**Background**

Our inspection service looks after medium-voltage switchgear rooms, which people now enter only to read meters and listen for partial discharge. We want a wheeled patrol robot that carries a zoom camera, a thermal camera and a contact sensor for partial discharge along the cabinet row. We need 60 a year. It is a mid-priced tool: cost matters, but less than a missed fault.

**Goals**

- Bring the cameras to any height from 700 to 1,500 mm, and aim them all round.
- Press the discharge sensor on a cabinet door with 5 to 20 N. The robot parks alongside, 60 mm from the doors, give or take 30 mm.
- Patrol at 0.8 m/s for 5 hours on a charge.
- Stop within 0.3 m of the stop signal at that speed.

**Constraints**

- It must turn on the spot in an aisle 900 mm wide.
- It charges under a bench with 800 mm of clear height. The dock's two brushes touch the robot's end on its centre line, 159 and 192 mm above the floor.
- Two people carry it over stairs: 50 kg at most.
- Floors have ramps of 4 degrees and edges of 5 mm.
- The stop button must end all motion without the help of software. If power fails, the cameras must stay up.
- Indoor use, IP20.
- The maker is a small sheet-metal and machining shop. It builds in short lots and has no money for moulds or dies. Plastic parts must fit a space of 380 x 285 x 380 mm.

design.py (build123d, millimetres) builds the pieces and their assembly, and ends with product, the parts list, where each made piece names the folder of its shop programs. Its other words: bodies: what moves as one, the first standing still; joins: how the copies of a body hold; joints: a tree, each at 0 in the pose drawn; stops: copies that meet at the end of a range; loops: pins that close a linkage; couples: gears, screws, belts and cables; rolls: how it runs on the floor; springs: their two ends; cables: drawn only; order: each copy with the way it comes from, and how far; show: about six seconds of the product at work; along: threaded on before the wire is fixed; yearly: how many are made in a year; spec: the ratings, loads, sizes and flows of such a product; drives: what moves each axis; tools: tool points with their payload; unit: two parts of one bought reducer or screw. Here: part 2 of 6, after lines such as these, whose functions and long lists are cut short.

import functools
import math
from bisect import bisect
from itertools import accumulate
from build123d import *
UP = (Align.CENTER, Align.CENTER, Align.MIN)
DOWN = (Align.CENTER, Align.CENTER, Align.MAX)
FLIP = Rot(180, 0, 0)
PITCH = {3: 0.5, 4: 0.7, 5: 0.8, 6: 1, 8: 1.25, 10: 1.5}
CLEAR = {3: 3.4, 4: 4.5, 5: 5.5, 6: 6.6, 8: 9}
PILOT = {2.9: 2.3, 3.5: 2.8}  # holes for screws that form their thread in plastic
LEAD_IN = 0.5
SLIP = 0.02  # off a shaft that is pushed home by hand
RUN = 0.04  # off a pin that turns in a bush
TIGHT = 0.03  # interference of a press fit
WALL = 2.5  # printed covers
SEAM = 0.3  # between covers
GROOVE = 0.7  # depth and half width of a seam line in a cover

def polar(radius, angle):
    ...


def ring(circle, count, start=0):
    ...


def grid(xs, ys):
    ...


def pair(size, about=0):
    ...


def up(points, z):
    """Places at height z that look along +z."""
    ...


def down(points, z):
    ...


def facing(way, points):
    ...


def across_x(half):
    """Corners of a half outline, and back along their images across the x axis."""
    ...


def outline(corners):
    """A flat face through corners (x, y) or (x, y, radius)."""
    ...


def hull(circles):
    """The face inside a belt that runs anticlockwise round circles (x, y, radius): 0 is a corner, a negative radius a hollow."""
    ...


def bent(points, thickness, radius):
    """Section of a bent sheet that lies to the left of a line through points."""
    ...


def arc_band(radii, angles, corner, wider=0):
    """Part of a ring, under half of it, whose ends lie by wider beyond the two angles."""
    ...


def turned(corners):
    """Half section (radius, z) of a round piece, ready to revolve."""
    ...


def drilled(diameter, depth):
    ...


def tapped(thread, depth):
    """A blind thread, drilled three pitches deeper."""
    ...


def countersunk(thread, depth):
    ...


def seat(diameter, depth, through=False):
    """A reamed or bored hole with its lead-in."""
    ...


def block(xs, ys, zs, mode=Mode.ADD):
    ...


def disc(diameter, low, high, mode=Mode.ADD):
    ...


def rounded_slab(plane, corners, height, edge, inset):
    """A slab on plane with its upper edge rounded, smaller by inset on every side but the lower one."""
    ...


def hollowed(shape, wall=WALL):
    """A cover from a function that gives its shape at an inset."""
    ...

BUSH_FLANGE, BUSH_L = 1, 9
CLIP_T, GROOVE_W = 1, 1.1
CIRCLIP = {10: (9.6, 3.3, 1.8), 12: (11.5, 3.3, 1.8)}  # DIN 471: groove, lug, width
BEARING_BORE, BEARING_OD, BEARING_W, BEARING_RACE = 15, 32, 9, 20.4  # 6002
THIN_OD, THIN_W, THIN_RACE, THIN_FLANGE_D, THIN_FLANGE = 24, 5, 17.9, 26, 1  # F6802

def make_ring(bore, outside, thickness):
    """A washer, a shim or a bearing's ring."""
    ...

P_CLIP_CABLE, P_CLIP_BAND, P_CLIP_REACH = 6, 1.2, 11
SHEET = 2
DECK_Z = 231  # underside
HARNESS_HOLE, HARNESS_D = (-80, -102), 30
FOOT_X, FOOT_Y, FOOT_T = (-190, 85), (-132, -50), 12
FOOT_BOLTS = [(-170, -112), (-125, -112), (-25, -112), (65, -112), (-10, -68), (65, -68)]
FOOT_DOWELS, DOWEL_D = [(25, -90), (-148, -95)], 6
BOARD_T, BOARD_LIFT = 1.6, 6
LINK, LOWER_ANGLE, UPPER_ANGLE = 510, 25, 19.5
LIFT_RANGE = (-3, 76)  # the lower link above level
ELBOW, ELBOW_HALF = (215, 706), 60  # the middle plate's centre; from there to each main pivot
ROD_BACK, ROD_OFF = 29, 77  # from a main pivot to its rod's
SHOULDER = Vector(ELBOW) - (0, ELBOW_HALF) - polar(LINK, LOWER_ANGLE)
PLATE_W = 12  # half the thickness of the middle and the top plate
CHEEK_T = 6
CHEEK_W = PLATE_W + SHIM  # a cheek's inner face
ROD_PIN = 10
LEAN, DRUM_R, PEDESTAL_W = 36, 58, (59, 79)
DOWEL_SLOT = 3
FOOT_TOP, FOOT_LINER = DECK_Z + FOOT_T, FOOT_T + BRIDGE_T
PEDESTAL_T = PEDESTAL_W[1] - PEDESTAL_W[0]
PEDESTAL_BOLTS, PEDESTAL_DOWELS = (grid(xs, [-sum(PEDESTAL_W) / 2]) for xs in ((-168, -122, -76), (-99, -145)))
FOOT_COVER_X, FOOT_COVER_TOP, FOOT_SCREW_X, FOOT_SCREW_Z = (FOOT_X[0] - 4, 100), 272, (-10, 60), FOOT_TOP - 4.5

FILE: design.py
SHROUD_W, SHROUD_END, SHROUD_DROP, SHROUD_PATCH, SHROUD_SEAM = 132, 146, 46, -90, 35
CAP_W, CAP_R, CAP_BOSS = 151, 44, (38, 1.5)
CAP_SCREWS = [(-33, 14), (33, 14), (-30, -SHROUD_DROP - 14), (30, -SHROUD_DROP - 14)]
SHROUD_SCREWS, PEDESTAL_SCREWS = [(50, -82), (4, -91)], [(50, -130), (-49, -115), (50, -210), (-49, -170)]  # along the pedestal
SENSOR_LEAD_HOLE, SENSOR_LEAD_D = (-20, -125), 14
DUCT_X, DUCT_HALF, DUCT_WALL = DRUM_R + 5, 6, 1.5
DUCT_HEAD = (-13, 108)  # y and w of its end, which is widened for the harness's bend
EXIT_W, EXIT_D, EXIT_L = SHROUD_W - 6, 9, 7

REDUCER_OD, REDUCER_FLANGE, REDUCER_BODY, REDUCER_DEPTH, REDUCER_RISE = 115, 9, 90, 27.5, 21  # strain wave unit, size 25
REDUCER_PCD, OUTPUT_D, OUTPUT_PCD, INPUT_D, INPUT_PCD, INPUT_DEPTH, REDUCER_SHAFT, REDUCER_BORE = 102, 76, 57, 42, 35.5, 33.5, 35, 29
REDUCER_RATIO = 160
REDUCER_SCREWS, OUTPUT_SCREWS, INPUT_SCREWS = ring(REDUCER_PCD, 12), ring(OUTPUT_PCD, 12), ring(INPUT_PCD, 6)
OUTPUT_W, INPUT_W = PEDESTAL_W[0] - REDUCER_RISE, PEDESTAL_W[0] + INPUT_DEPTH
STATOR_OD, STATOR_ID, STACK, COIL, ROTOR_BORE, AIR_GAP = 85, 63, 13, 5.5, 51, 0.6  # frameless motor
STACK_W, HOUSING_D, HOUSING_FLANGE, HOUSING_END, HOUSING_BORE = 93, 94, 5, 116, 82
HOUSING_SCREWS, END_COVER_SCREWS = ring(REDUCER_PCD, 6, 15), ring(88, 6, 30)
HUB_END, BRAKE_W, END_COVER_T = INPUT_W + 12, 114.5, 3
BRAKE_OD, BRAKE_L, BRAKE_BORE, BRAKE_SCREWS, BRAKE_DISC = 56, 29, 8, ring(48, 3, 90), 5
BRAKE_KEY, BRAKE_KEY_L, BRAKE_KEY_W = 2, 8, BRAKE_W + 5.5
MAGNET, ROTOR_END = (6, 2.5), BRAKE_W + BRAKE_L - 2.5
MOTOR_LEAD = polar(36.5, -80)

BEAM_W, BEAM_HALF, BEAM_HUB_R, BEAM_END_R = (30, 45), 30, 61, 36
BEAM_ROOT_W, BEAM_STEP = 25, 403  # the beam is thicker up to the gear case, against sway
TRIP, OVERRUN = 0.7, 2  # degrees past each end of the range: the limit switch acts; the link meets its buffers
FLAG_R, FLAG_ANGLE, FLAG_SENSED = 54, 160, 4  # a screw head on the link, which the limit switches sense that many degrees ahead
LIMIT_ANGLES = [FLAG_ANGLE - LEAN + end + side * (FLAG_SENSED + TRIP) for end, side in zip(LIFT_RANGE, pair(1))]
LIMIT_SWITCHES, LIMIT_D, LIMIT_SET = [polar(FLAG_R, angle) for angle in LIMIT_ANGLES], 8, 5  # each is set on its own, by up to 5 degrees either way
SWITCH_PLATE_T, SWITCH_POST_L, SWITCH_POSTS = 4, 45, grid([-52], (-44, -100))
SWITCH_PLATE_W = PEDESTAL_W[0] - SWITCH_POST_L - SWITCH_PLATE_T
STOP_RADII, STOP_RING_T, STOP_RECESS_D = (REDUCER_BODY / 2 + 0.5, REDUCER_OD / 2), 2.5, REDUCER_PCD + 10  # the end stop, shut in under the beam's hub
STOP_LUGS, STOP_HALF, STOP_T, STOP_SEAT, STOP_PAD = (90, 270), 13, 20.5, 16, (9, 13, 2)
STOP_SCREWS = [polar(REDUCER_PCD / 2, angle) for angle in STOP_LUGS]
STOP_FLOOR_W, STOP_RECESS_W = (PEDESTAL_W[0] - REDUCER_FLANGE - high - 0.5 for high in (STOP_T, STOP_RING_T + 4))  # clear of the lugs, and of the screws' heads
RELEASE_W, RELEASE_YOKE, RELEASE_ROD = BRAKE_W + 9.5, 35, 25  # the brake's hand release, on the drum's front
LOWER_ROD_W, LOWER_ROD_HALF = (CHEEK_W + BUSH_FLANGE, CHEEK_W + BUSH_L), 10
LONG_STUD_D, SHORT_STUD_D, STUD_FLOOR, STUD_PLAY = 16, 12, 5, 0.4


def leaning(points):
    """Points about the shoulder, seen along the leaning pedestal."""
    return [tuple(Vector(p).rotate(Axis.Z, -LEAN))[:2] for p in points]


def at_height(x, z):
    """The point of the pedestal at x across it and z above the floor."""
    return x, (z - SHOULDER.Y - polar(x, LEAN)[1]) / polar(1, LEAN)[0]


def stud_seat(diameter, thickness):
    """A blind seat, with a screw from behind that draws the stud's collar home."""
    seat(diameter, thickness - STUD_FLOOR)
    with Locations(Pos(0, 0, -thickness) * FLIP):
        countersunk(6, thickness)


def make_foot():
    with BuildPart() as foot:
        with BuildSketch():
            add(outline([(FOOT_X[0], FOOT_Y[0], 3), (FOOT_X[1], FOOT_Y[0], 3), (FOOT_X[1], FOOT_Y[1], 3), (FOOT_X[0], FOOT_Y[1], 3)]))
            with Locations(HARNESS_HOLE):
                Circle(HARNESS_D / 2, mode=Mode.SUBTRACT)
            with Locations(FOOT_DOWELS[1], PEDESTAL_DOWELS[1]):  # each second dowel only clocks
                SlotCenterToCenter(DOWEL_SLOT, DOWEL_D + 0.1, mode=Mode.SUBTRACT)
        extrude(amount=FOOT_T)
        with Locations(up(FOOT_BOLTS, FOOT_T), down(PEDESTAL_BOLTS, 0)):
            countersunk(8, FOOT_T)
        with Locations(down(FOOT_DOWELS[:1], 0), up(PEDESTAL_DOWELS[:1], FOOT_T)):
            seat(DOWEL_D + SLIP, FOOT_T)
        for way, y in zip(pair(1), FOOT_Y):
            with Locations(facing((0, way, 0), [(x, y, FOOT_SCREW_Z - DECK_Z) for x in FOOT_SCREW_X])):
                tapped(3, 8)
    return foot.part


def make_foot_cover():
    (front, rear), (near, far), deck = FOOT_COVER_X, (FOOT_Y[0] - 3, FOOT_Y[1] + 3), DECK_Z + SHEET
    plan = [(front, near, 4), (rear, near, 16), (rear, far, 16), (front, far, 4)]
    with BuildPart() as cover:
        add(hollowed(lambda inset: rounded_slab(Plane.XY.offset(deck), plan, FOOT_COVER_TOP - deck, 3.5, inset)))
        for way, y in zip(pair(1), (near, far)):
            with Locations(facing((0, way, 0), [(x, y, FOOT_SCREW_Z) for x in FOOT_SCREW_X])):
                disc(9, -2.9, -1)
                drilled(CLEAR[3], 3)
        with BuildSketch(Plane.XZ.offset(PEDESTAL_W[0] - SEAM)):  # it slides round the pedestal from behind
            with Locations(Pos(SHOULDER) * Rot(0, 0, LEAN) * Pos(DRUM_R + SEAM, 0)):
                Rectangle(4 * DRUM_R, LINK + 100, align=(Align.MAX, Align.CENTER))
        extrude(amount=SHROUD_W - 2 - PEDESTAL_W[0] + 2 * SEAM, mode=Mode.SUBTRACT)
    return cover.part


def make_pedestal_plate():
    """Drawn about the shoulder, with y along its lean. It stands on a face that is milled square to the reducer's seat."""
    near = PEDESTAL_W[1]
    underneath = lambda points: facing((0, -1, 0), [(x - SHOULDER.X, FOOT_TOP - SHOULDER.Y, -y) for x, y in points])
    with BuildPart() as plate:
        extrude(Plane.XY.offset(PEDESTAL_W[0]) * hull([(0, 0, DRUM_R), (*at_height(-DRUM_R, FOOT_TOP), 0), (*at_height(DRUM_R, FOOT_TOP), 0)]), PEDESTAL_T)
        with Locations(down([(0, 0)], PEDESTAL_W[0])):
            seat(REDUCER_BODY + SLIP, PEDESTAL_T, through=True)
        with Locations(up(REDUCER_SCREWS + HOUSING_SCREWS + SWITCH_POSTS, near)):
            drilled(4, PEDESTAL_T)
        with Locations(down(leaning([(ROD_BACK, -ROD_OFF)]), PEDESTAL_W[0])):
            stud_seat(LONG_STUD_D, PEDESTAL_T)
        with Locations(down(SHROUD_SCREWS + PEDESTAL_SCREWS, PEDESTAL_W[0])):
            drilled(4.2, PEDESTAL_T)
            drilled(7.5, 4)
        with Locations(up([SENSOR_LEAD_HOLE], near)):
            drilled(SENSOR_LEAD_D, PEDESTAL_T)
        with Locations(Rot(0, 0, -LEAN)):
            with Locations(underneath(PEDESTAL_BOLTS)):
                tapped(8, 20)
            with Locations(underneath(PEDESTAL_DOWELS)):
                seat(DOWEL_D - SLIP, 14)
    return plate.part


def drum_outline(radius):
    return hull([(0, 0, radius), (0, -SHROUD_DROP, 0.9 * radius)])


def shroud_outline(inset):
    return hull([(0, 0, DRUM_R - inset), (0, -SHROUD_DROP, 0.9 * DRUM_R - inset), (DRUM_R - 4, SHROUD_PATCH + 4, 4 - inset)])


def make_shroud():
    def drum(inset):
        with BuildPart() as shape:
            extrude(Plane.XY.offset(PEDESTAL_W[1]) * shroud_outline(inset), SHROUD_W - inset - PEDESTAL_W[1])
            loft([Plane.XY.offset(SHROUD_W - inset) * drum_outline(DRUM_R - 1 - 2 * inset), Plane.XY.offset(SHROUD_END - inset) * drum_outline(CAP_R + 3 - inset)], ruled=True)
        return shape.part
    with BuildPart() as shroud:
        add(drum(0))
        add(drum(WALL), mode=Mode.SUBTRACT)
        with Locations(SHROUD_SCREWS):
            disc(12, PEDESTAL_W[1], SHROUD_W - 1)
        with Locations(CAP_SCREWS):
            disc(7, SHROUD_END - 8, SHROUD_END - 1)
        with Locations(down(SHROUD_SCREWS, PEDESTAL_W[1])):
            drilled(PILOT[3.5], 12)
        with Locations(up(CAP_SCREWS, SHROUD_END)):
            drilled(PILOT[2.9], 8)
        disc(BRAKE_OD + 4, SHROUD_W, SHROUD_END, Mode.SUBTRACT)
        block((13, 42), (-2 * DRUM_R, SHROUD_PATCH + 12), (PEDESTAL_W[1], SHROUD_W - 5), Mode.SUBTRACT)  # the leads' way into the pedestal
        block(pair(4), (-SHROUD_DROP - 6, 0), (SHROUD_W, SHROUD_END), Mode.SUBTRACT)  # the motor encoder's
        block((DRUM_R - 8, DRUM_R), (DUCT_HEAD[0] + 2, DUCT_HALF - 2), (DUCT_HEAD[1] + 2, EXIT_W + 2), Mode.SUBTRACT)  # the arm's harness leaves here
        with BuildSketch(Plane.YZ.offset(-DRUM_R)), Locations((0, RELEASE_W - 1.5)):
            SlotOverall(11, 7, rotation=90)  # for the brake's release lever
        extrude(amount=2 * WALL, mode=Mode.SUBTRACT)
        with Locations(Rot(0, 0, SHROUD_SEAM)):
            block((DRUM_R - GROOVE, DRUM_R), pair(GROOVE), (PEDESTAL_W[1], SHROUD_W), Mode.SUBTRACT)
    return shroud.part


def make_harness_duct():
    """Leads the arm's harness across the shroud, and grips it in a sleeve at its mouth."""
    (side, head), foot, end = DUCT_HEAD, PEDESTAL_W[1], SHROUD_W - 1
    plan = [(-DUCT_HALF, foot), (DUCT_HALF, foot), (DUCT_HALF, end, 3), (side, end, 3), (side, head, 3), (-DUCT_HALF, head - 6, 6)]
    with BuildPart() as duct:
        add(hollowed(lambda inset: rounded_slab(Plane.YZ.offset(DRUM_R - 4), plan, DUCT_X + DUCT_HALF - DRUM_R + 4, 2.5, inset), DUCT_WALL))
        block((DRUM_R - 4, DUCT_X + DUCT_HALF - 1), pair(DUCT_HALF - 1), (foot, foot + EXIT_L))
        with Locations(down([(DUCT_X, 0)], foot)):
            drilled(EXIT_D, EXIT_L)
        extrude(shroud_outline(0), CAP_W, mode=Mode.SUBTRACT)
    return duct.part


def make_drum_cap():
    with BuildPart() as cap:
        extrude(Plane.XY.offset(SHROUD_END) * drum_outline(CAP_R), CAP_W - SHROUD_END)
        fillet(cap.edges().group_by(Axis.Z)[-1], 3)
        with Locations((0, -SHROUD_DROP, CAP_W)):
            Cone(CAP_BOSS[0] / 2, CAP_BOSS[0] / 2 - 2, CAP_BOSS[1], align=UP)
            disc(CAP_BOSS[0] - 12, 0, CAP_BOSS[1], Mode.SUBTRACT)
        disc(BRAKE_OD + 4, SHROUD_END, CAP_W - 2, Mode.SUBTRACT)
        with Locations(up(CAP_SCREWS, CAP_W)):
            drilled(3.2, CAP_W - SHROUD_END)
            drilled(6, 2.5)
    return cap.part


def make_pedestal_cover():
    """A channel over the leads, between the foot and the shroud."""
    base, face = PEDESTAL_W[1], SHROUD_W - 2
    line = [(DRUM_R, base), (DRUM_R, face), (8, face), (-DRUM_R, base + 16), (-DRUM_R, base)]
    with BuildPart() as cover:
        extrude(Plane.XZ.offset(SHROUD_DROP) * bent(line, WALL, 2), LINK / 2, dir=(0, -1, 0))
        for x, y in PEDESTAL_SCREWS:
            block((x - math.copysign(5, x), math.copysign(DRUM_R - 1, x)), pair(5, y), (base, base + 13))
        with Locations(down(PEDESTAL_SCREWS, base)):
            drilled(PILOT[3.5], 11)
        extrude(shroud_outline(-SEAM), CAP_W, mode=Mode.SUBTRACT)
        split(bisect_by=Plane((*at_height(0, FOOT_TOP + SEAM), 0), z_dir=polar(1, 90 - LEAN)))
    return cover.part


def make_reducer_housing():
    """The flange seats on z = 0, and the output looks along +z."""
    with BuildPart() as case:
        disc(REDUCER_BODY, -REDUCER_DEPTH, REDUCER_RISE - 1)
        chamfer(case.edges().filter_by(GeomType.CIRCLE), 0.8)
        disc(REDUCER_OD, 0, REDUCER_FLANGE)
        with Locations(up(REDUCER_SCREWS, REDUCER_FLANGE)):
            drilled(CLEAR[4], REDUCER_FLANGE)
        disc(OUTPUT_D + 0.9, 2, REDUCER_RISE, Mode.SUBTRACT)
        Hole(REDUCER_SHAFT / 2 + 0.45)
    return case.part


def make_reducer_output():
    with BuildPart() as output:
        disc(OUTPUT_D, 2.3, REDUCER_RISE)
        with Locations(up(OUTPUT_SCREWS, REDUCER_RISE)):
            drilled(4, 6)
        Hole(REDUCER_SHAFT / 2 + 0.45)
    return output.part


def make_reducer_input():
    with BuildPart() as shaft:
        disc(REDUCER_SHAFT, -INPUT_DEPTH, REDUCER_RISE + 1)
        disc(INPUT_D, -INPUT_DEPTH, -REDUCER_DEPTH - 0.4)
        with Locations(down(INPUT_SCREWS, -INPUT_DEPTH)):
            drilled(3, 4.5)
        Hole(REDUCER_BORE / 2)
    return shaft.part


def make_stop_ring():
    """Lies on the reducer's flange under all twelve of its screws. The ends of two grooves in the beam's hub meet its lugs, as a couple"""
    with BuildPart() as stop:
        add(make_ring(2 * STOP_RADII[0], 2 * STOP_RADII[1], STOP_RING_T))
        for angle in STOP_LUGS:
            extrude(arc_band(STOP_RADII, pair(STOP_HALF, angle), 1.2), STOP_T, dir=(0, 0, 1))
        with Locations(up(REDUCER_SCREWS, STOP_T)):
            drilled(CLEAR[4], STOP_T)
        with Locations(up(STOP_SCREWS, STOP_T)):
            drilled(7.5, STOP_T - STOP_SEAT)
    return stop.part


def make_stop_buffer():
    """Two take each end: 11 MPa at rated torque with the arm's weight, 20 at peak"""
    with BuildPart() as pad:
        Box(*STOP_PAD, align=UP)
    return pad.part


def make_stator():
    """Laminations with both end windings and the Hall sensors' board."""
    with BuildPart() as stator:
        disc(STATOR_OD, 0, STACK)
        disc(STATOR_ID, 0, STACK, Mode.SUBTRACT)
        for low, high in ((-COIL, 0), (STACK, STACK + COIL)):
            add(Pos(0, 0, low) * make_ring(STATOR_ID + 2.6, STATOR_OD - 4.4, high - low))
        with Locations(up([(0, 0)], -COIL), up([(0, 0)], STACK + COIL)), PolarLocations((STATOR_OD + STATOR_ID) / 4, 18):
            Box(12, 1, 1.5 * COIL, mode=Mode.SUBTRACT)  # between the coils
        add(Pos(0, 0, STACK + COIL) * make_ring(STATOR_ID + 2.6, STATOR_OD - 8, 1.2))
    return stator.part


def make_rotor():
    outer = STATOR_ID / 2 - AIR_GAP
    with BuildPart() as rotor:
        disc(2 * outer, -2, STACK + 2)
        Hole(ROTOR_BORE / 2)
        with PolarLocations(outer, 20):
            Box(6, 0.5, 4 * STACK, mode=Mode.SUBTRACT)  # between the magnets
    return rotor.part


def make_motor_housing():
    """Centred on the reducer's body"""
    foot, r, stack, pilot = PEDESTAL_W[1], HOUSING_D / 2, STATOR_OD / 2 + 0.025, (REDUCER_BODY + SLIP) / 2
    with BuildPart() as housing:
        revolve(turned([(pilot + LEAD_IN, foot), (REDUCER_PCD / 2 + 4, foot), (REDUCER_PCD / 2 + 4, foot + HOUSING_FLANGE), (r, foot + HOUSING_FLANGE), (r, HOUSING_END),
                        (HOUSING_BORE / 2, HOUSING_END), (HOUSING_BORE / 2, STACK_W + STACK), (stack, STACK_W + STACK), (stack, foot + 9),
                        (stack + 1, foot + 8), (pilot, foot + 8), (pilot, foot + LEAD_IN)]), Axis.Z)
        with Locations(up(HOUSING_SCREWS, foot + HOUSING_FLANGE)):
            drilled(CLEAR[4], HOUSING_FLANGE)
        with Locations(up(END_COVER_SCREWS, HOUSING_END)):
            tapped(3, 6)
    return housing.part


def make_end_cover():
    """Its steel floor is the brake's friction face"""
    spigot, top, well = (HOUSING_BORE - 2 * SLIP) / 2, HOUSING_END + END_COVER_T, BRAKE_OD / 2 + 0.5
    with BuildPart() as cover:
        revolve(turned([(7.5, BRAKE_W - 4), (well + 2.5, BRAKE_W - 4), (well + 2.5, BRAKE_W), (spigot - LEAD_IN, BRAKE_W), (spigot, BRAKE_W + LEAD_IN), (spigot, HOUSING_END),
                        (HOUSING_D / 2, HOUSING_END), (HOUSING_D / 2, top), (well, top), (well, BRAKE_W), (7.5, BRAKE_W)]), Axis.Z)
        with Locations(up(END_COVER_SCREWS, top)):
            drilled(CLEAR[3], END_COVER_T)
        with Locations(up([MOTOR_LEAD], top)):
            drilled(7, top - BRAKE_W)
        with Locations(up(BRAKE_SCREWS, BRAKE_W)):
            drilled(3, 4)
    return cover.part


def make_rotor_hub():
    """Carries the rotor, the brake's hub and the encoder's magnet on the reducer's input"""
    pilot, barrel_r, r, shoulder = (INPUT_D + SLIP) / 2, (ROTOR_BORE - 0.04) / 2, (BRAKE_BORE - SLIP) / 2, STACK_W - 2
    cup, floor = MAGNET[0] / 2 + 0.025, ROTOR_END - MAGNET[1]
    with BuildPart() as hub:
        revolve(turned([(0, INPUT_W), (pilot, INPUT_W), (pilot, shoulder - 1.5), (pilot + LEAD_IN, shoulder - 2), (barrel_r + 2.5, shoulder - 2), (barrel_r + 2.5, shoulder),
                        (barrel_r, shoulder), (barrel_r, HUB_END - LEAD_IN), (barrel_r - LEAD_IN, HUB_END), (6, HUB_END), (6, BRAKE_W - 0.5), (r, BRAKE_W - 0.5),
                        (r, ROTOR_END), (cup, ROTOR_END), (cup, floor), (0, floor)]), Axis.Z)
        with Locations(up(INPUT_SCREWS, HUB_END)):
            drilled(CLEAR[3], HUB_END - INPUT_W)
        with BuildSketch(Plane.YZ.offset(BRAKE_BORE / 2 - 1.2)), Locations((0, BRAKE_KEY_W)):
            SlotOverall(BRAKE_KEY_L, BRAKE_KEY, rotation=90)  # keyway DIN 6885
        extrude(amount=BRAKE_KEY, mode=Mode.SUBTRACT)
    return hub.part


def make_brake_body():
    """Coil, armature plate, spacer sleeves and the hand release's yoke."""
    with BuildPart() as brake:
        disc(BRAKE_OD, BRAKE_DISC, BRAKE_L)
        block((-RELEASE_YOKE, 0), pair(6), pair(4, RELEASE_W - BRAKE_W))
        with Locations(facing((-1, 0, 0), [(-RELEASE_YOKE, 0, RELEASE_W - BRAKE_W)])):
            drilled(4, 8)
        with Locations(BRAKE_SCREWS):
            disc(5.5, 0, BRAKE_DISC)
            Hole(1.6)
        Hole(7.5)
    return brake.part


def make_release_lever():
    """Screwed into the yoke through the shroud. While it is pressed, the arm can be raised by hand; the brake's springs return it"""
    with BuildPart() as lever:
        revolve(turned([(0, -6), (2, -6), (2, 0), (3, 0), (3, RELEASE_ROD), (6, RELEASE_ROD, 1), (6, RELEASE_ROD + 10, 4), (0, RELEASE_ROD + 10)]), Axis.Z)
    return lever.part


def make_brake_disc():
    with BuildPart() as rotor:
        disc(40.5, 0, BRAKE_DISC)
        disc(14, 0, 10)
        Hole(BRAKE_BORE / 2)
        block((0, BRAKE_BORE / 2 + 1), pair(BRAKE_KEY / 2), (0, 10), Mode.SUBTRACT)
    return rotor.part


def make_motor_encoder():
    with BuildPart() as board:
        disc(BRAKE_OD, 0, BOARD_T)
        Box(5, 6, 1, align=DOWN)  # the chip faces the magnet
        with Locations(BRAKE_SCREWS):
            Hole(1.6)
    return board.part


def make_switch_plate():
    """Holds each limit switch between two nuts in a slot along the flag's path, and leaves the output's screws free"""
    low, high = LIMIT_ANGLES
    with BuildPart() as plate:
        with BuildSketch():
            SlotArc(CenterArc((0, 0), FLAG_R, low - LIMIT_SET, high - low + 2 * LIMIT_SET, mode=Mode.PRIVATE), LIMIT_D + 10)
            add(hull([(*polar(FLAG_R, high), 9), (*SWITCH_POSTS[1], 9)]))
            for angle in LIMIT_ANGLES:
                SlotArc(CenterArc((0, 0), FLAG_R, angle - LIMIT_SET, 2 * LIMIT_SET, mode=Mode.PRIVATE), LIMIT_D + 0.3, mode=Mode.SUBTRACT)
        extrude(amount=SWITCH_PLATE_T)
        with Locations(down(SWITCH_POSTS, 0)):
            countersunk(4, SWITCH_PLATE_T)
    return plate.part


def make_barrel_sensor(thread, length):
    """Its sensing face lies on z = 0."""
    with BuildPart() as sensor:
        disc(thread, -length, 0)
        chamfer(sensor.edges().filter_by(GeomType.CIRCLE), 0.4)
    return sensor.part


def rod_stud(shank, plate, collar, collar_l):
    """Pressed in up to its collar at z = 0; the rod's bush runs on its end, behind a circlip."""
    s, r, groove, end = (shank + TIGHT) / 2, (ROD_PIN - RUN) / 2, CIRCLIP[ROD_PIN][0] / 2, collar_l + BUSH_L + STUD_PLAY
    shank_l = plate - STUD_FLOOR - 0.5
    with BuildPart() as stud:
        revolve(turned([(0, -shank_l), (s - LEAD_IN, -shank_l), (s, 1 - shank_l), (s, 0), (collar / 2, 0), (collar / 2, collar_l), (r, collar_l), (r, end), (groove, end),
                        (groove, end + GROOVE_W), (r, end + GROOVE_W), (r, end + 2.5), (r - LEAD_IN, end + 3), (0, end + 3)]), Axis.Z)
        with Locations(down([(0, 0)], -shank_l)):
            tapped(6, 13)
    return stud.part


def make_long_stud():
    return rod_stud(LONG_STUD_D, PEDESTAL_T, 20, PEDESTAL_W[0] - LOWER_ROD_W[1] - BUSH_FLANGE)


def make_short_stud():
    return rod_stud(SHORT_STUD_D, 2 * PLATE_W, 18, CHEEK_W - PLATE_W)


# ---------------------------------------------------------------- Lift: lower link, drawn from the shoulder along x

GEAR_MODULE, GEAR_TEETH, SECTOR_TEETH, GEAR_FACE, GEAR_HUB_R = 2, 60, 17, 8, 25
LOWER_SECTOR, UPPER_SECTOR = 78, -75  # where each sector's middle tooth points
GEAR_SCREWS, GEAR_DOWEL, GEAR_DOWEL_D = ring(36, 4, 45), [(-18, 0)], 5
LOWER_SPACERS, LOWER_SPACER_D = grid((240, 390), [0]), 20
LOWER_CHEEK_FROM, LOWER_CHEEK_NOSE, LOWER_CHEEK_HALF, LOWER_CHEEK_DROP = 215, 20, 40, 8  # its upper edge falls toward the nose, to stay 25 from the folded upper link
COVER_HALF, NEAR_COVER, NEAR_COVER_W, FAR_COVER_W = 46, (150, 548), 70, -36
FAR_COVER = [(214, -18, 28), (514, -10, 36), (514, 10, 36), (380, 10, 36)]  # x, y and radius of its corners; it tapers like the cheek
EDGE_W, EDGE_H, EDGE_FROM, EDGE_TO = 8, 6, 115, 320  # sensing edge on the beam: wide, high, from an angle on the hub to a place along x
NEAR_COVER_SCREWS, FAR_COVER_SCREWS = grid((168, 412), pair(19)), [(215, -14), (465, 0)]
LOWER_CLIPS = grid((205, 455), [22])
COVER_TURN = 35  # the long covers are drawn slanted, to lie in the printer's room


def gear_holes(thickness):
    with Locations(GEAR_SCREWS):
        drilled(CLEAR[5], thickness)
    with Locations(GEAR_DOWEL):
        seat(GEAR_DOWEL_D + SLIP, thickness)
    seat(BEARING_BORE, thickness, through=True)


def stop_groove(lug):
    """A lug's way in the beam's hub, from one buffer to the other."""
    ends = [LEAN + lug - end + side * (STOP_HALF + OVERRUN) for end, side in zip(LIFT_RANGE[::-1], pair(1))]
    return arc_band((STOP_RADII[0] - 1, STOP_RADII[1] + 1.5), ends, 2.6, STOP_PAD[2])


def beam_outline(more=0):
    return hull([(x, y, radius + more) for x, y, radius in
                 ((0, 0, BEAM_HUB_R), (85, -BEAM_HALF - 50, -50), (LINK - 35, -BEAM_HALF - 50, -50), (LINK, 0, BEAM_END_R), (LINK - 35, BEAM_HALF + 50, -50), (85, BEAM_HALF + 50, -50))])


def make_lower_beam():
    root, (far, near) = BEAM_ROOT_W, BEAM_W
    with BuildPart() as beam:
        with BuildSketch(Plane.XY.offset(root)):
            add(beam_outline())
            for start, end in ((70, 150), (256, 374), (428, 476)):
                with Locations(((start + end) / 2, 0)):
                    SlotOverall(end - start, BEAM_HALF, mode=Mode.SUBTRACT)
        extrude(amount=near - root)
        block((BEAM_STEP, LINK + BEAM_END_R), pair(BEAM_END_R), (root, far), Mode.SUBTRACT)
        disc(REDUCER_BODY + 4, OUTPUT_W + 0.6, near, Mode.SUBTRACT)
        disc(OUTPUT_D + 2 * SLIP, OUTPUT_W, near, Mode.SUBTRACT)
        disc(REDUCER_SHAFT + 3, OUTPUT_W - 2.5, near, Mode.SUBTRACT)
        disc(STOP_RECESS_D, STOP_RECESS_W, near, Mode.SUBTRACT)
        for lug in STOP_LUGS:
            extrude(Plane.XY.offset(STOP_FLOOR_W) * stop_groove(lug), near - STOP_FLOOR_W, dir=(0, 0, 1), mode=Mode.SUBTRACT)
        for points, diameter in ((OUTPUT_SCREWS, CLEAR[4]), (NEAR_COVER_SCREWS, 4.2)):
            with Locations(down(points, root)):
                drilled(diameter, near - root)
                drilled(8, far - root)
        with Locations(down([polar(FLAG_R, FLAG_ANGLE)], root), up(LOWER_CLIPS, near)):
            tapped(4, 8)
        with Locations(up(LOWER_SPACERS, near)):
            drilled(CLEAR[6], near - root)
        with Locations(Pos(LINK, 0, near) * Rot(0, 0, LOWER_SECTOR - LOWER_ANGLE)):
            gear_holes(near - far)
    return beam.part


def make_sensing_edge():
    """Lies along the beam's upper edge, wherever the folding upper link comes nearer than 25"""
    reach = 2 * BEAM_HUB_R
    with BuildPart() as edge:
        with BuildSketch():
            add(beam_outline(EDGE_H))
            add(beam_outline(), mode=Mode.SUBTRACT)
            add(outline([(0, 0), (EDGE_TO, 0), (EDGE_TO, reach), polar(reach, EDGE_FROM)]), mode=Mode.INTERSECT)
        extrude(amount=EDGE_W)
    return edge.part


def make_lower_cheek():
    with BuildPart() as cheek:
        with BuildSketch():
            add(hull([(LOWER_CHEEK_FROM, -LOWER_CHEEK_DROP, LOWER_CHEEK_NOSE), (LOWER_CHEEK_FROM, LOWER_CHEEK_NOSE - LOWER_CHEEK_HALF, LOWER_CHEEK_NOSE), (LINK, 0, LOWER_CHEEK_HALF)]))
            with Locations((sum(x for x, _ in LOWER_SPACERS) / 2, -LOWER_CHEEK_DROP)):
                SlotOverall(116, 28, mode=Mode.SUBTRACT)
            with Locations(NEAR_COVER_SCREWS[2:]):
                Circle(5, mode=Mode.SUBTRACT)  # for the driver
            with Locations(LOWER_SPACERS):
                Circle(CLEAR[6] / 2, mode=Mode.SUBTRACT)
        extrude(amount=CHEEK_T)
        with Locations(up(FAR_COVER_SCREWS, CHEEK_T)):
            drilled(4, CHEEK_T)
        with Locations((LINK, 0, CHEEK_T)):
            seat(BEARING_BORE, CHEEK_T, through=True)
    return cheek.part


def spacer(diameter, length, thread):
    with BuildPart() as bar:
        disc(diameter, 0, length)
        chamfer(bar.edges().filter_by(GeomType.CIRCLE), LEAD_IN)
        with Locations(Pos(0, 0, length), FLIP):
            drilled(thread, 2 * thread)
        Hole((thread - PITCH[thread]) / 2)
    return bar.part


def make_lower_spacer():
    return spacer(LOWER_SPACER_D, BEAM_ROOT_W + CHEEK_W, 6)


def link_cover(plan, height, edge):
    with BuildPart() as cover:
        extrude(plan, height, dir=(0, 0, 1))
        fillet(cover.edges().group_by(Axis.Z)[-1], edge)
        offset(amount=-WALL, openings=cover.faces().sort_by(Axis.Z)[0])
    return cover.part


def make_near_cover():
    height = NEAR_COVER_W - BEAM_W[1]
    with BuildPart() as cover:
        with Locations(Rot(0, 0, COVER_TURN)):
            add(link_cover(outline(across_x([(x, COVER_HALF, 30) for x in NEAR_COVER[::-1]])), height, 12))
            with Locations(NEAR_COVER_SCREWS):
                disc(9, 0, height - 1)
            with Locations(down(NEAR_COVER_SCREWS, 0)):
                drilled(PILOT[3.5], 12)
            block((NEAR_COVER[0], NEAR_COVER[0] + 20), (26, 43), (0, 11), Mode.SUBTRACT)  # the harness goes in
            block((LINK + 8, LINK + 38), (26, COVER_HALF), (0, 11), Mode.SUBTRACT)  # and out
    return cover.part


def make_far_cover():
    """Drawn from the cheek's far face toward -z."""
    height = -FAR_COVER_W - CHEEK_W - CHEEK_T
    with BuildPart() as cover:
        with Locations((0, 0, 1)):
            add(link_cover(hull(FAR_COVER), height - 1, 10))
        mirror(about=Plane.XY, mode=Mode.REPLACE)
        with Locations(down(FAR_COVER_SCREWS, 0)):
            disc(13, 0, height - 1)
        with Locations(down(FAR_COVER_SCREWS, -height)):
            drilled(CLEAR[4], height)
            drilled(8.5, height - 4)
    return cover.part


def rod(half, eye, thickness, bores, diameter):
    with BuildPart() as bar:
        with BuildSketch() as flat:
            with Locations((LINK / 2, 0)):
                Rectangle(LINK, 2 * half)
            with Locations((0, 0), (LINK, 0)):
                Circle(eye)
            fillet([v for v in flat.vertices() if abs(abs(v.Y) - half) < 1e-6], 20)
        extrude(amount=thickness)
        with Locations(up(grid(bores, [0]), thickness)):
            seat(diameter, thickness, through=True)
    return bar.part


def make_lower_rod():
    thickness = LOWER_ROD_W[1] - LOWER_ROD_W[0]
    with BuildPart() as bar:
        add(rod(LOWER_ROD_HALF, 13, thickness, (0, LINK), ROD_PIN + 2 - SLIP))
        with Locations(up(grid(pair(13, LINK / 2), [0]), thickness)):
            countersunk(4, thickness)  # hold it down in the reaming jig
    return bar.part


# ---------------------------------------------------------------- Lift: elbow, drawn about the middle plate's centre

MAIN_PIVOTS, ROD_PIVOTS = grid([0], pair(ELBOW_HALF)), grid([ROD_BACK], pair(ELBOW_HALF + ROD_OFF))
POCKET_FLOOR = 2
SHAFT_HEAD_D, SHAFT_WASHER_T, BEARING_SHOULDER = 22, 5, BEARING_OD - 5
ELBOW_FRONT, ELBOW_BACK = [(-80, 45, 10), (-46, 86, 10)], [(92, 96, 35), (46, 0, 110)]
CASE_W, CASE_SPLIT, CASE_TOP, CASE_BEVEL = 29, 8, 128, 9
CASE_SCREWS, ELBOW_COVER_SCREWS = grid([-66], pair(20)), grid([67], pair(72))


def bearing_seats(half):
    """Two 6002 against a shoulder, from both faces."""
    with Locations(Pos(0, 0, half), FLIP * Pos(0, 0, half)):
        seat(BEARING_OD - 0.01, BEARING_W)
    Cylinder(BEARING_SHOULDER / 2, 2 * half, mode=Mode.SUBTRACT)


def make_middle_plate():
    top = ELBOW_HALF + ROD_OFF + 11
    with BuildPart() as plate:
        extrude(outline(across_x(ELBOW_FRONT + [(12, top, 10), (52, top, 10)] + ELBOW_BACK)), PLATE_W, both=True)
        with BuildSketch(Plane.XY.offset(PLATE_W)):  # pockets under the gear case
            add(outline(across_x([(-58, 30, 6), (52, 30, 6), (46, 0, 60)])))
            for side in pair(1):
                add(outline([(-73, side * 35, 3.5), (-22, side * 35, 6), (-22, side * 80, 6), (-43, side * 80, 6), (-73, side * 43, 3.5)]))
                add(outline([(22, side * 35, 6), (53, side * 35, 6), (60, side * 56, 6), (60, side * 84, 6), (78, side * 84, 6), (70, side * 116, 6), (54, side * 116, 6),
                             (35, side * 80, 6), (22, side * 80, 3.5)]))
        extrude(amount=POCKET_FLOOR - 2 * PLATE_W, mode=Mode.SUBTRACT)
        with BuildSketch(Plane.XY.offset(-PLATE_W)):  # and from the far side in both horns
            for side in pair(1):
                add(outline([(-38, side * 85, 4), (31, side * 85, 6), (51, side * 123, 4), (16, side * 123, 6), (7, side * 134, 4)]))
        extrude(amount=2 * PLATE_W - POCKET_FLOOR, mode=Mode.SUBTRACT)
        with Locations(MAIN_PIVOTS):
            bearing_seats(PLATE_W)
        with Locations(up(ROD_PIVOTS[:1], PLATE_W)):
            stud_seat(SHORT_STUD_D, 2 * PLATE_W)
        with Locations(up(ROD_PIVOTS[1:], PLATE_W)):
            seat(ROD_PIN + 2 - SLIP, 2 * PLATE_W, through=True)
        with Locations(up(CASE_SCREWS + ELBOW_COVER_SCREWS, PLATE_W)):
            tapped(3, 8)
    return plate.part


def tooth_gap(module, teeth, backlash):
    """The room between two involute teeth of 20 degrees, centred on +x."""
    pitch = module * teeth / 2
    base, root, tip = pitch * math.cos(math.radians(20)), pitch - 1.25 * module, pitch + 1.1 * module
    involute = lambda r: math.tan(a := math.acos(min(base / r, 1))) - a
    half = lambda r: math.degrees((math.pi * module / 2 + backlash) / (2 * pitch) + involute(r) - involute(pitch))
    radii = [max(base, root) + (tip - max(base, root)) * k / 4 for k in range(5)]
    with BuildSketch() as gap:
        with BuildLine():
            for side in pair(1):
                Spline([polar(r, side * half(r)) for r in radii])
            Polyline(*[polar(r, side * half(r)) for side, rs in ((-1, (radii[0], root)), (1, (root, radii[0]))) for r in dict.fromkeys(rs)])
            Line(polar(tip, -half(tip)), polar(tip, half(tip)))
        make_face()
    return gap.sketch


GEAR_BACKLASH = 0.1
GEAR_TIP, SECTOR_HALF = GEAR_MODULE * (GEAR_TEETH / 2 + 1), 180 * SECTOR_TEETH / GEAR_TEETH


def make_sector_blank():
    with BuildPart() as blank:
        with BuildSketch(Plane.XY.offset(CHEEK_W)):
            add(hull([(0, 0, GEAR_HUB_R), (*polar(GEAR_TIP, -SECTOR_HALF), 0), (1.7 * GEAR_TIP, 0, 0), (*polar(GEAR_TIP, SECTOR_HALF), 0)]))
            Circle(GEAR_TIP, mode=Mode.INTERSECT)
            SlotArc(CenterArc((0, 0), 40, 15 - SECTOR_HALF, 2 * SECTOR_HALF - 30, mode=Mode.PRIVATE), 22, mode=Mode.SUBTRACT)
        extrude(amount=GEAR_FACE)
        disc(2 * GEAR_HUB_R, CHEEK_W + GEAR_FACE, BEAM_W[0])
        with Locations((0, 0, BEAM_W[0])):
            with Locations(GEAR_SCREWS):
                drilled(5, BEAM_W[0] - CHEEK_W)
            with Locations(GEAR_DOWEL):
                seat(GEAR_DOWEL_D - SLIP, BEAM_W[0] - CHEEK_W)
            seat(BEARING_BORE, BEAM_W[0] - CHEEK_W)
    return blank.part

def make_sector_gear():
    """The two of them turn the upper link against the lower one"""
    with BuildPart() as gear:
        add(make_sector_blank())
        with BuildSketch(), PolarLocations(0, SECTOR_TEETH + 1, -SECTOR_HALF, 2 * SECTOR_HALF, endpoint=True):
            add(tooth_gap(GEAR_MODULE, GEAR_TEETH, GEAR_BACKLASH))
        extrude(amount=BEAM_W[0], mode=Mode.SUBTRACT)
    return gear.part


def make_bearing_sleeve():
    """Between the inner rings of two bearings. Its rib centres it in the housing until the shaft is in"""
    length = 2 * (PLATE_W - BEARING_W)
    with BuildPart() as sleeve:
        disc(20, 0, length)
        disc(BEARING_SHOULDER - 0.6, 1.5, length - 1.5)
        Hole(BEARING_BORE / 2 + 0.05)
    return sleeve.part


def pivot_shaft(near):
    """From its head on the link's near face to a millimetre short of the far one, so that the end screw clamps the stack. Shims, bearings and far cheek are threaded onto it."""
    r, head, start, end = (BEARING_BORE - SLIP) / 2, SHAFT_HEAD_D / 2, -near, CHEEK_W + CHEEK_T - 1
    with BuildPart() as shaft:
        revolve(turned([(0, start - 3), (head - 1, start - 3), (head, start - 2), (head, start), (r, start), (r, end - 1), (r - LEAD_IN, end), (0, end)]), Axis.Z)
        with Locations((0, 0, end)):
            tapped(6, 16)
    return shaft.part


def make_lower_shaft():
    return pivot_shaft(BEAM_W[1])


def make_upper_shaft():
    return pivot_shaft(JOGGLE_W + CHEEK_T)


def make_top_shaft():
    return pivot_shaft(CHEEK_W + CHEEK_T)


def make_shaft_washer():
    """Thick enough to bridge the shaft's bore under the end screw's pull"""
    with BuildPart() as washer:
        disc(SHAFT_HEAD_D, 0, SHAFT_WASHER_T)
        chamfer(washer.edges().sort_by(Axis.Z)[-1], 1)
        with Locations((0, 0, SHAFT_WASHER_T)):
            countersunk(6, SHAFT_WASHER_T)
    return washer.part


def elbow_body(inset):
    """Rounded at the front, and bevelled along its back."""
    plan = across_x(ELBOW_FRONT + [(30, ELBOW_FRONT[1][1], 10), (52, CASE_TOP, 7), (67, CASE_TOP, 7)] + ELBOW_BACK)
    behind = outline(across_x([(2 * CASE_TOP, 160), (42, 160), *ELBOW_BACK]))
    with BuildPart() as shape:
        add(rounded_slab(Plane.XY.offset(PLATE_W), plan, CASE_W - PLATE_W, 4, inset))
        with Locations((2 - 1.5 * inset, 0, CASE_W - CASE_BEVEL - 2)):
            add(Solid.extrude(behind.face(), (-2 * CASE_BEVEL, 0, 2 * CASE_BEVEL)), mode=Mode.SUBTRACT)
    return shape.part


def elbow_housing():
    """Gear case and elbow cover, before they are parted."""
    with BuildPart() as housing:
        add(hollowed(elbow_body))
        with Locations(CASE_SCREWS + ELBOW_COVER_SCREWS):
            disc(8, PLATE_W, CASE_W - 2)
        with Locations(up(CASE_SCREWS + ELBOW_COVER_SCREWS, CASE_W)):
            drilled(CLEAR[3], CASE_W - PLATE_W)
            drilled(6, 3)
        with Locations(MAIN_PIVOTS):
            disc(2 * GEAR_HUB_R + 2, PLATE_W, CASE_W, Mode.SUBTRACT)
            block((0, CASE_SPLIT), pair(GEAR_HUB_R + 1), (PLATE_W, CASE_W), Mode.SUBTRACT)
        for side in pair(1):
            block((-18, CASE_SPLIT), (side * ELBOW_HALF, side * CASE_TOP), (PLATE_W, CASE_W), Mode.SUBTRACT)
    return housing.part


def make_gear_case():
    with BuildPart() as case:
        add(elbow_housing())
        split(bisect_by=Plane.YZ.offset(CASE_SPLIT - SEAM), keep=Keep.BOTTOM)
    return case.part


def make_elbow_cover():
    with BuildPart() as cover:
        add(elbow_housing())
        split(bisect_by=Plane.YZ.offset(CASE_SPLIT))
    return cover.part


# ---------------------------------------------------------------- Lift: upper link, drawn from the elbow along -x, and neck

UPPER_HALF, UPPER_HUB_R, JOGGLE, JOGGLE_W = 20, 24, (-105, -205), 52
UPPER_SPACERS, UPPER_SPACER_D, UPPER_SLOT = grid((-240, -450), [0]), 16, (-315, 60, 14)
UPPER_RECESS, UPPER_CREST = (-58, 58, 26, 1.5), (-455, -112, 33)  # in the near cheek: x, length, width, depth; on the far one: from, to, height
TRIM, TRIM_T, TRIM_NOTCH, TRIM_SCREWS = (-16, -440), 11, -112, grid((-265, -385), [12])
UPPER_CLIPS, HARNESS_W = grid((-218, -362), [-2]), 42
UPPER_ROD_HALF, UPPER_ROD_T, UPPER_ROD_W, ROD_SPIGOT = 6.5, 4, CHEEK_W + 0.2, 6
ROD_WASHER = (4.3, 9, 0.8)  # ISO 7089 M4
NECK_TOP, NECK_HALF, NECK_EYE = 89, 22, 26
NECK_D, NECK_T, NECK_PILOT, NECK_SCREWS, HARNESS_BORE = 62, 10, 40, ring(48, 4, 45), 10
COLUMN_SCREWS = grid(pair(13.5), [0])
PAN_RING_D, PAN_RING_L, PAN_RING_SEAT, PAN_RING_STUB, PAN_RING_FLAT = 12.5, 20, 14, (5, 7), 1.8  # capsule slip ring, in the top of the neck
PAN_RING_SET_Y, NECK_WALL, NECK_BORE = NECK_TOP - PAN_RING_SEAT / 2, 4, 13
NECK_SOCKET = Pos(0, 38, -PLATE_W) * Rot(0, 0, 45) * FLIP  # M12 connector on the far face; its plug's lead leaves along x
SOCKET_D, SOCKET_FLANGE, SOCKET_RISE, SOCKET_SCREWS = 12, 2.5, 13, grid([0], pair(12))
CLIP_POST_L, CLIP_POST_AT = 20, (32, -P_CLIP_REACH)  # the clip that takes the loop's pull, close behind the plug
PLUG_D, PLUG_LEG, PLUG_RISE = 15, 24, CLIP_POST_L + P_CLIP_CABLE / 2 + P_CLIP_BAND


def upper_cheek_outline():
    with BuildSketch() as flat:
        Circle(UPPER_HUB_R)
        with Locations((-LINK / 2, 0)):
            SlotCenterToCenter(LINK, 2 * UPPER_HALF)
        with Locations((UPPER_SLOT[0], 0)):
            SlotOverall(*UPPER_SLOT[1:], mode=Mode.SUBTRACT)
    return flat.sketch


def make_upper_far_cheek():
    with BuildPart() as cheek:
        start, end, high = UPPER_CREST
        with BuildSketch():
            add(upper_cheek_outline())
            add(outline([(start - 10, UPPER_HALF), (end + 8, UPPER_HALF), (end - 10, high, 25), (start + 6, high, 12)]))
        extrude(amount=CHEEK_T)
        with Locations(up(grid((0, -LINK), [0]), CHEEK_T)):
            seat(BEARING_BORE, CHEEK_T, through=True)
        for points, diameter in ((UPPER_SPACERS, CLEAR[5]), (TRIM_SCREWS, 3.2), (UPPER_CLIPS, 4)):
            with Locations(up(points, CHEEK_T)):
                drilled(diameter, CHEEK_T)
    return cheek.part


def make_upper_near_cheek():
    """Joggled out, past the gears."""
    line = [(-LINK - UPPER_HUB_R, CHEEK_W), (JOGGLE[1], CHEEK_W), (JOGGLE[0], JOGGLE_W), (2 * UPPER_HUB_R, JOGGLE_W)]
    with BuildPart() as cheek:
        extrude(Plane.XZ * bent(line, CHEEK_T, 10), 2 * UPPER_HUB_R, both=True)
        extrude(upper_cheek_outline(), 2 * JOGGLE_W, mode=Mode.INTERSECT)
        with BuildSketch(Plane.XY.offset(JOGGLE_W + CHEEK_T)), Locations((UPPER_RECESS[0], 0)):
            SlotOverall(*UPPER_RECESS[1:3])
        extrude(amount=-UPPER_RECESS[3], mode=Mode.SUBTRACT)
        with Locations(Pos(0, 0, JOGGLE_W + CHEEK_T) * Rot(0, 0, UPPER_SECTOR + UPPER_ANGLE)):
            gear_holes(CHEEK_T)
        with Locations((-LINK, 0, CHEEK_W + CHEEK_T)):
            seat(BEARING_BORE, CHEEK_T, through=True)
        for points, diameter in ((UPPER_SPACERS, CLEAR[5]), (TRIM_SCREWS, 3.2)):
            with Locations(up(points, CHEEK_W + CHEEK_T)):
                drilled(diameter, CHEEK_T)
    return cheek.part


def make_hub_spacer():
    with BuildPart() as hub:
        disc(2 * UPPER_HUB_R, BEAM_W[0], JOGGLE_W)
        with Locations((0, 0, JOGGLE_W)):
            gear_holes(JOGGLE_W - BEAM_W[0])
    return hub.part


def make_upper_spacer():
    return spacer(UPPER_SPACER_D, 2 * CHEEK_W, 5)


def make_upper_trim():
    """Lies on the cheeks and roofs the harness."""
    near, far, notch = JOGGLE_W + CHEEK_T, 0.1 - CHEEK_W, CASE_W + 2
    plan = [(TRIM[0], notch, 6), (TRIM[0], near, 6), (JOGGLE[0], near, 40), (JOGGLE[1], CHEEK_W + CHEEK_T, 40), (TRIM[1], CHEEK_W + CHEEK_T, 12), (TRIM[1], far, 12),
            (TRIM_NOTCH - 24, far, 12), (TRIM_NOTCH + 8, notch, 12)]
    with BuildPart() as lying:
        add(hollowed(lambda inset: rounded_slab(Plane((0, UPPER_HALF, 0), (0, 0, 1), (0, 1, 0)), [(w, s, r) for s, w, r in plan], TRIM_T, 5, inset)))
        block((TRIM[0] - 12, TRIM[0]), (UPPER_HALF, UPPER_HALF + TRIM_T), pair(5, HARNESS_W), Mode.SUBTRACT)  # the harness goes in
        for x, y in TRIM_SCREWS:
            block(pair(4.5, x), (y - 4, UPPER_HALF + 1), (far, -far))
            block(pair(4.5, x), (UPPER_HALF, UPPER_HALF + TRIM_T - 1), (far + 5, -far))
        with Locations(up(TRIM_SCREWS, CHEEK_W)):
            drilled(PILOT[2.9], 2 * CHEEK_W)
    with BuildPart() as trim:
        add(lying.part, rotation=(0, 0, COVER_TURN))
    return trim.part


def make_upper_rod():
    return rod(UPPER_ROD_HALF, 9, UPPER_ROD_T, (0, LINK / 2, LINK), ROD_SPIGOT)


def make_rod_pin():
    """Turns in two bushes, or spaces the two bars; the screws clamp the bars to its shoulders."""
    r, s, end = (ROD_PIN - RUN) / 2, (ROD_SPIGOT - SLIP) / 2, UPPER_ROD_W + UPPER_ROD_T - 0.5
    half = [(r, UPPER_ROD_W - 0.3), (r - 0.3, UPPER_ROD_W), (s, UPPER_ROD_W), (s, end - 0.3), (s - 0.3, end), (0, end)]
    with BuildPart() as pin:
        revolve(turned(across_x(half)), Axis.Z)
        with Locations(Pos(0, 0, end), FLIP * Pos(0, 0, end)):
            drilled(4, 9)
        Hole((4 - PITCH[4]) / 2)
    return pin.part


def make_top_plate():
    with BuildPart() as plate:
        extrude(hull([(0, 0, NECK_EYE), (NECK_HALF + 20, 32, -20), (ROD_BACK, ROD_OFF, NECK_TOP - ROD_OFF), (2 - NECK_HALF, NECK_TOP - 2, 2), (-NECK_HALF - 20, 32, -20)]), PLATE_W, both=True)
        bearing_seats(PLATE_W)
        with Locations((ROD_BACK, ROD_OFF, PLATE_W)):
            seat(ROD_PIN + 2 - SLIP, 2 * PLATE_W, through=True)
        with Locations(NECK_SOCKET):
            drilled(SOCKET_D + 0.5, 2 * PLATE_W - NECK_WALL)  # the slip ring's leads come down to the socket here
            with Locations(SOCKET_SCREWS):
                tapped(3, 7)
            with Locations(CLIP_POST_AT):
                tapped(4, 9)
        with Locations(facing((0, 1, 0), [(0, NECK_TOP, 0)])):
            seat(PAN_RING_D + 0.1, PAN_RING_SEAT)
            drilled(HARNESS_BORE, NECK_TOP - NECK_SOCKET.position.Y)
        with Locations(down([(0, PAN_RING_SET_Y)], -PLATE_W)):
            drilled(3, PLATE_W)
        with Locations(facing((0, 1, 0), [(x, NECK_TOP, 0) for x, _ in COLUMN_SCREWS])):
            tapped(5, 12)
    return plate.part


def make_neck_flange():
    with BuildPart() as flange:
        disc(NECK_D, 0, NECK_T)
        chamfer(flange.edges().filter_by(GeomType.CIRCLE), LEAD_IN)
        with Locations((0, 0, NECK_T)):
            seat(NECK_PILOT + SLIP, 2.5)
            drilled(NECK_BORE, NECK_T)
        with Locations(up(NECK_SCREWS, NECK_T)):
            drilled(CLEAR[5], NECK_T)
        with Locations(up(COLUMN_SCREWS, NECK_T - 2.5)):
            countersunk(5, NECK_T)
    return flange.part


def make_neck_socket():
    """Its flange lies on z = 0."""
    with BuildPart() as socket_body:
        extrude(hull([(*SOCKET_SCREWS[0], 4), (1, 0, 7), (*SOCKET_SCREWS[1], 4), (-1, 0, 7)]), SOCKET_FLANGE)
        disc(SOCKET_D, -1.5, SOCKET_RISE)
        with Locations(SOCKET_SCREWS):
            Hole(1.6)
    return socket_body.part


def make_harness_plug():
    """Angled, and locked to the socket by its ring nut."""
    with BuildPart() as plug:
        disc(PLUG_D, SOCKET_RISE - 7, PLUG_RISE + 7)
        fillet(plug.edges().sort_by(Axis.Z)[-1], 1.5)
        with Locations(facing((1, 0, 0), [(0, 0, PLUG_RISE)])):
            disc(10, 0, PLUG_LEG)
        disc(SOCKET_D, 0, SOCKET_RISE, Mode.SUBTRACT)
    return plug.part


def make_pan_ring_stator():
    """Stands on z = 0, where its leads leave."""
    with BuildPart() as capsule:
        disc(PAN_RING_D, 0, PAN_RING_L)
        chamfer(capsule.edges().filter_by(GeomType.CIRCLE), 0.3)
        disc(PAN_RING_STUB[0] + 0.2, 6, PAN_RING_L, Mode.SUBTRACT)
    return capsule.part


def make_pan_ring_rotor():
    """Its leads leave through the stub, and a flat drives it."""
    across, length = PAN_RING_STUB
    with BuildPart() as rotor:
        disc(across, 6.1, PAN_RING_L + length)
        block((PAN_RING_FLAT, across), pair(across), (PAN_RING_L + 1, PAN_RING_L + length), Mode.SUBTRACT)
    return rotor.part


# ---------------------------------------------------------------- Head: frame, pan and tilt

HEAD_RISE, HEADING = 176, -39  # the tilt axis above the top pivot; where the nose points
PAN_FOOT = NECK_TOP + NECK_T - HEAD_RISE
PAN_FLANGE_T = 7
LINER, TILT_LINER = (8, HARNESS_BORE - 0.1), 82  # keeps the cables off the metal
HEAD_BASE_Z, HEAD_BASE_T, HEAD_BASE_X, HEAD_HALF, HEAD_CHEEK_T = -63, 8, (-30, 72), 33, 4
PAN_BEARINGS = HEAD_BASE_Z + PLATE_W  # their middle
HEAD_CHEEK_SCREWS, BELLY_SCREWS = (-20, 14, 54), [(42, -14), (42, 14), (64, 0)]
HEAD_MODULE, WHEEL_TEETH, PINION_TEETH, HEAD_BACKLASH = 1, 45, 30, 0.1
HEAD_CENTRES = HEAD_MODULE * (WHEEL_TEETH + PINION_TEETH) / 2
GEAR_BOSS, GEAR_RIM, GEAR_L, GEAR_HUB_D = 4, 5, 17, 26
PAN_BOSS, LINING_D, LINING_T, CLUTCH_PLATE_T = 3, 34, 1, 3  # the pan gear's slip clutch
SPRING_D, SPRING_BORE, SPRING_T, SPRING_FITTED = 31.5, 16.3, 0.8, 1.1  # disc spring DIN 2093 C, 1.85 high when free
PAN_NUT_D, PAN_NUT_T, PAN_THREAD, PAN_FLAT = 25, 5, 7.5, 1.2  # lock nut KM2
LINING_Z, CLUTCH_PLATE_Z, SPRING_Z, PAN_NUT_Z, PAN_TOP = list(accumulate((PAN_BEARINGS + PLATE_W, PAN_BOSS + GEAR_RIM, LINING_T, CLUTCH_PLATE_T, SPRING_FITTED, PAN_NUT_T + 0.9)))[1:]
PINION_HUB, PINION_L, PINION_HUB_D = 5, 11, 16
FLAT, FLAT_L = 0.5, 8  # on shafts, under set screws
WORM_BOX, WORM_END, WORM_SHAFT, WORM_OUT, WORM_CAN = (46, 32, 25), 14.5, 6, 14, (24.4, 43)  # worm gear motor with encoder
WORM_SCREWS, WORM_PILOT = grid((-25, 8), pair(9)), 10
MOTOR_PLATE_T, MOTOR_POST_L, MOTOR_POSTS = 4, 30, grid((28, 66), pair(22))
MOTOR_PLATE_Z = HEAD_BASE_Z + HEAD_BASE_T + MOTOR_POST_L
TILT_MOTOR_ANGLE = 72
# Pan and tilt are read by magnetic rings on their own shafts, past the play of worm, teeth and clutch. A spring plunger drags on each
# with 0.1 and 0.06 N m, four times the pods' unbalance, so that the axis stays where the motor has pushed it
CODE_RING_D, CODE_RING_T, PAN_COLLAR_D, TILT_COLLAR = 38, 2, 20, 4
READER_X, READER_HALF, READER_H, READER_SCREWS, READER_LEAD = (-27, -13.5), 13, 4.7, grid([-22], pair(10)), (-24, 0)
PLUNGER_D, PLUNGER_L, PLUNGER_PIN, PAN_DRAG, TILT_DRAG = 6, 15, 0.8, (28.5, 0), polar(18, 225)
LEAD_HOLE, LEAD_BUSH_L = 6.1, 8
GUIDE_D, GUIDE_T, GUIDE_PLAY, GUIDE_SCREWS = 8.4, 2, 0.25, grid([19], pair(4))
GUIDE_TOP = PAN_TOP + 0.5 + GUIDE_T
TILT_RING_D, TILT_RING_L, TILT_RING_HUB, TILT_RING_COLLAR = 33, 20, 23, 5  # through-bore slip ring on the tilt shaft
TETHER_T, TETHER_R, TETHER_ANGLE = 0.5, 22, 135
TILT_RING_SET_Z = TETHER_T + TILT_RING_L + TILT_RING_COLLAR / 2
TILT_HALF, TILT_WINDOW = 88, (24, 7)
TILT_GEAR_Y = HEAD_HALF + HEAD_CHEEK_T + THIN_FLANGE
HEAD_BOARD, HEAD_BOARD_AT = (86, 42), (64, 31)
HEAD_BOARD_HOLES = grid(pair(HEAD_BOARD[0] / 2 - 4), pair(HEAD_BOARD[1] / 2 - 4))
HEAD_PLUGS = {"arm": (-26, 16), "tilt motor": (-10.5, 16), "probe": (6, 16), "stepper": (20, 16), "probe home": (38.5, 0),  # on the board
              "cameras": (-38.5, 0), "tilt encoder": (-28, -16), "pan encoder": (-17, -16), "pan motor": (20, -16)}
PROBE_Z, MOUNT_X, MOUNT_T, MOUNT_Z = 20, 150, 8, (-6, 56)
MOUNT_SCREW_Z, CHIN_SCREWS = (4, 34), grid([MOUNT_X + MOUNT_T / 2], pair(21))
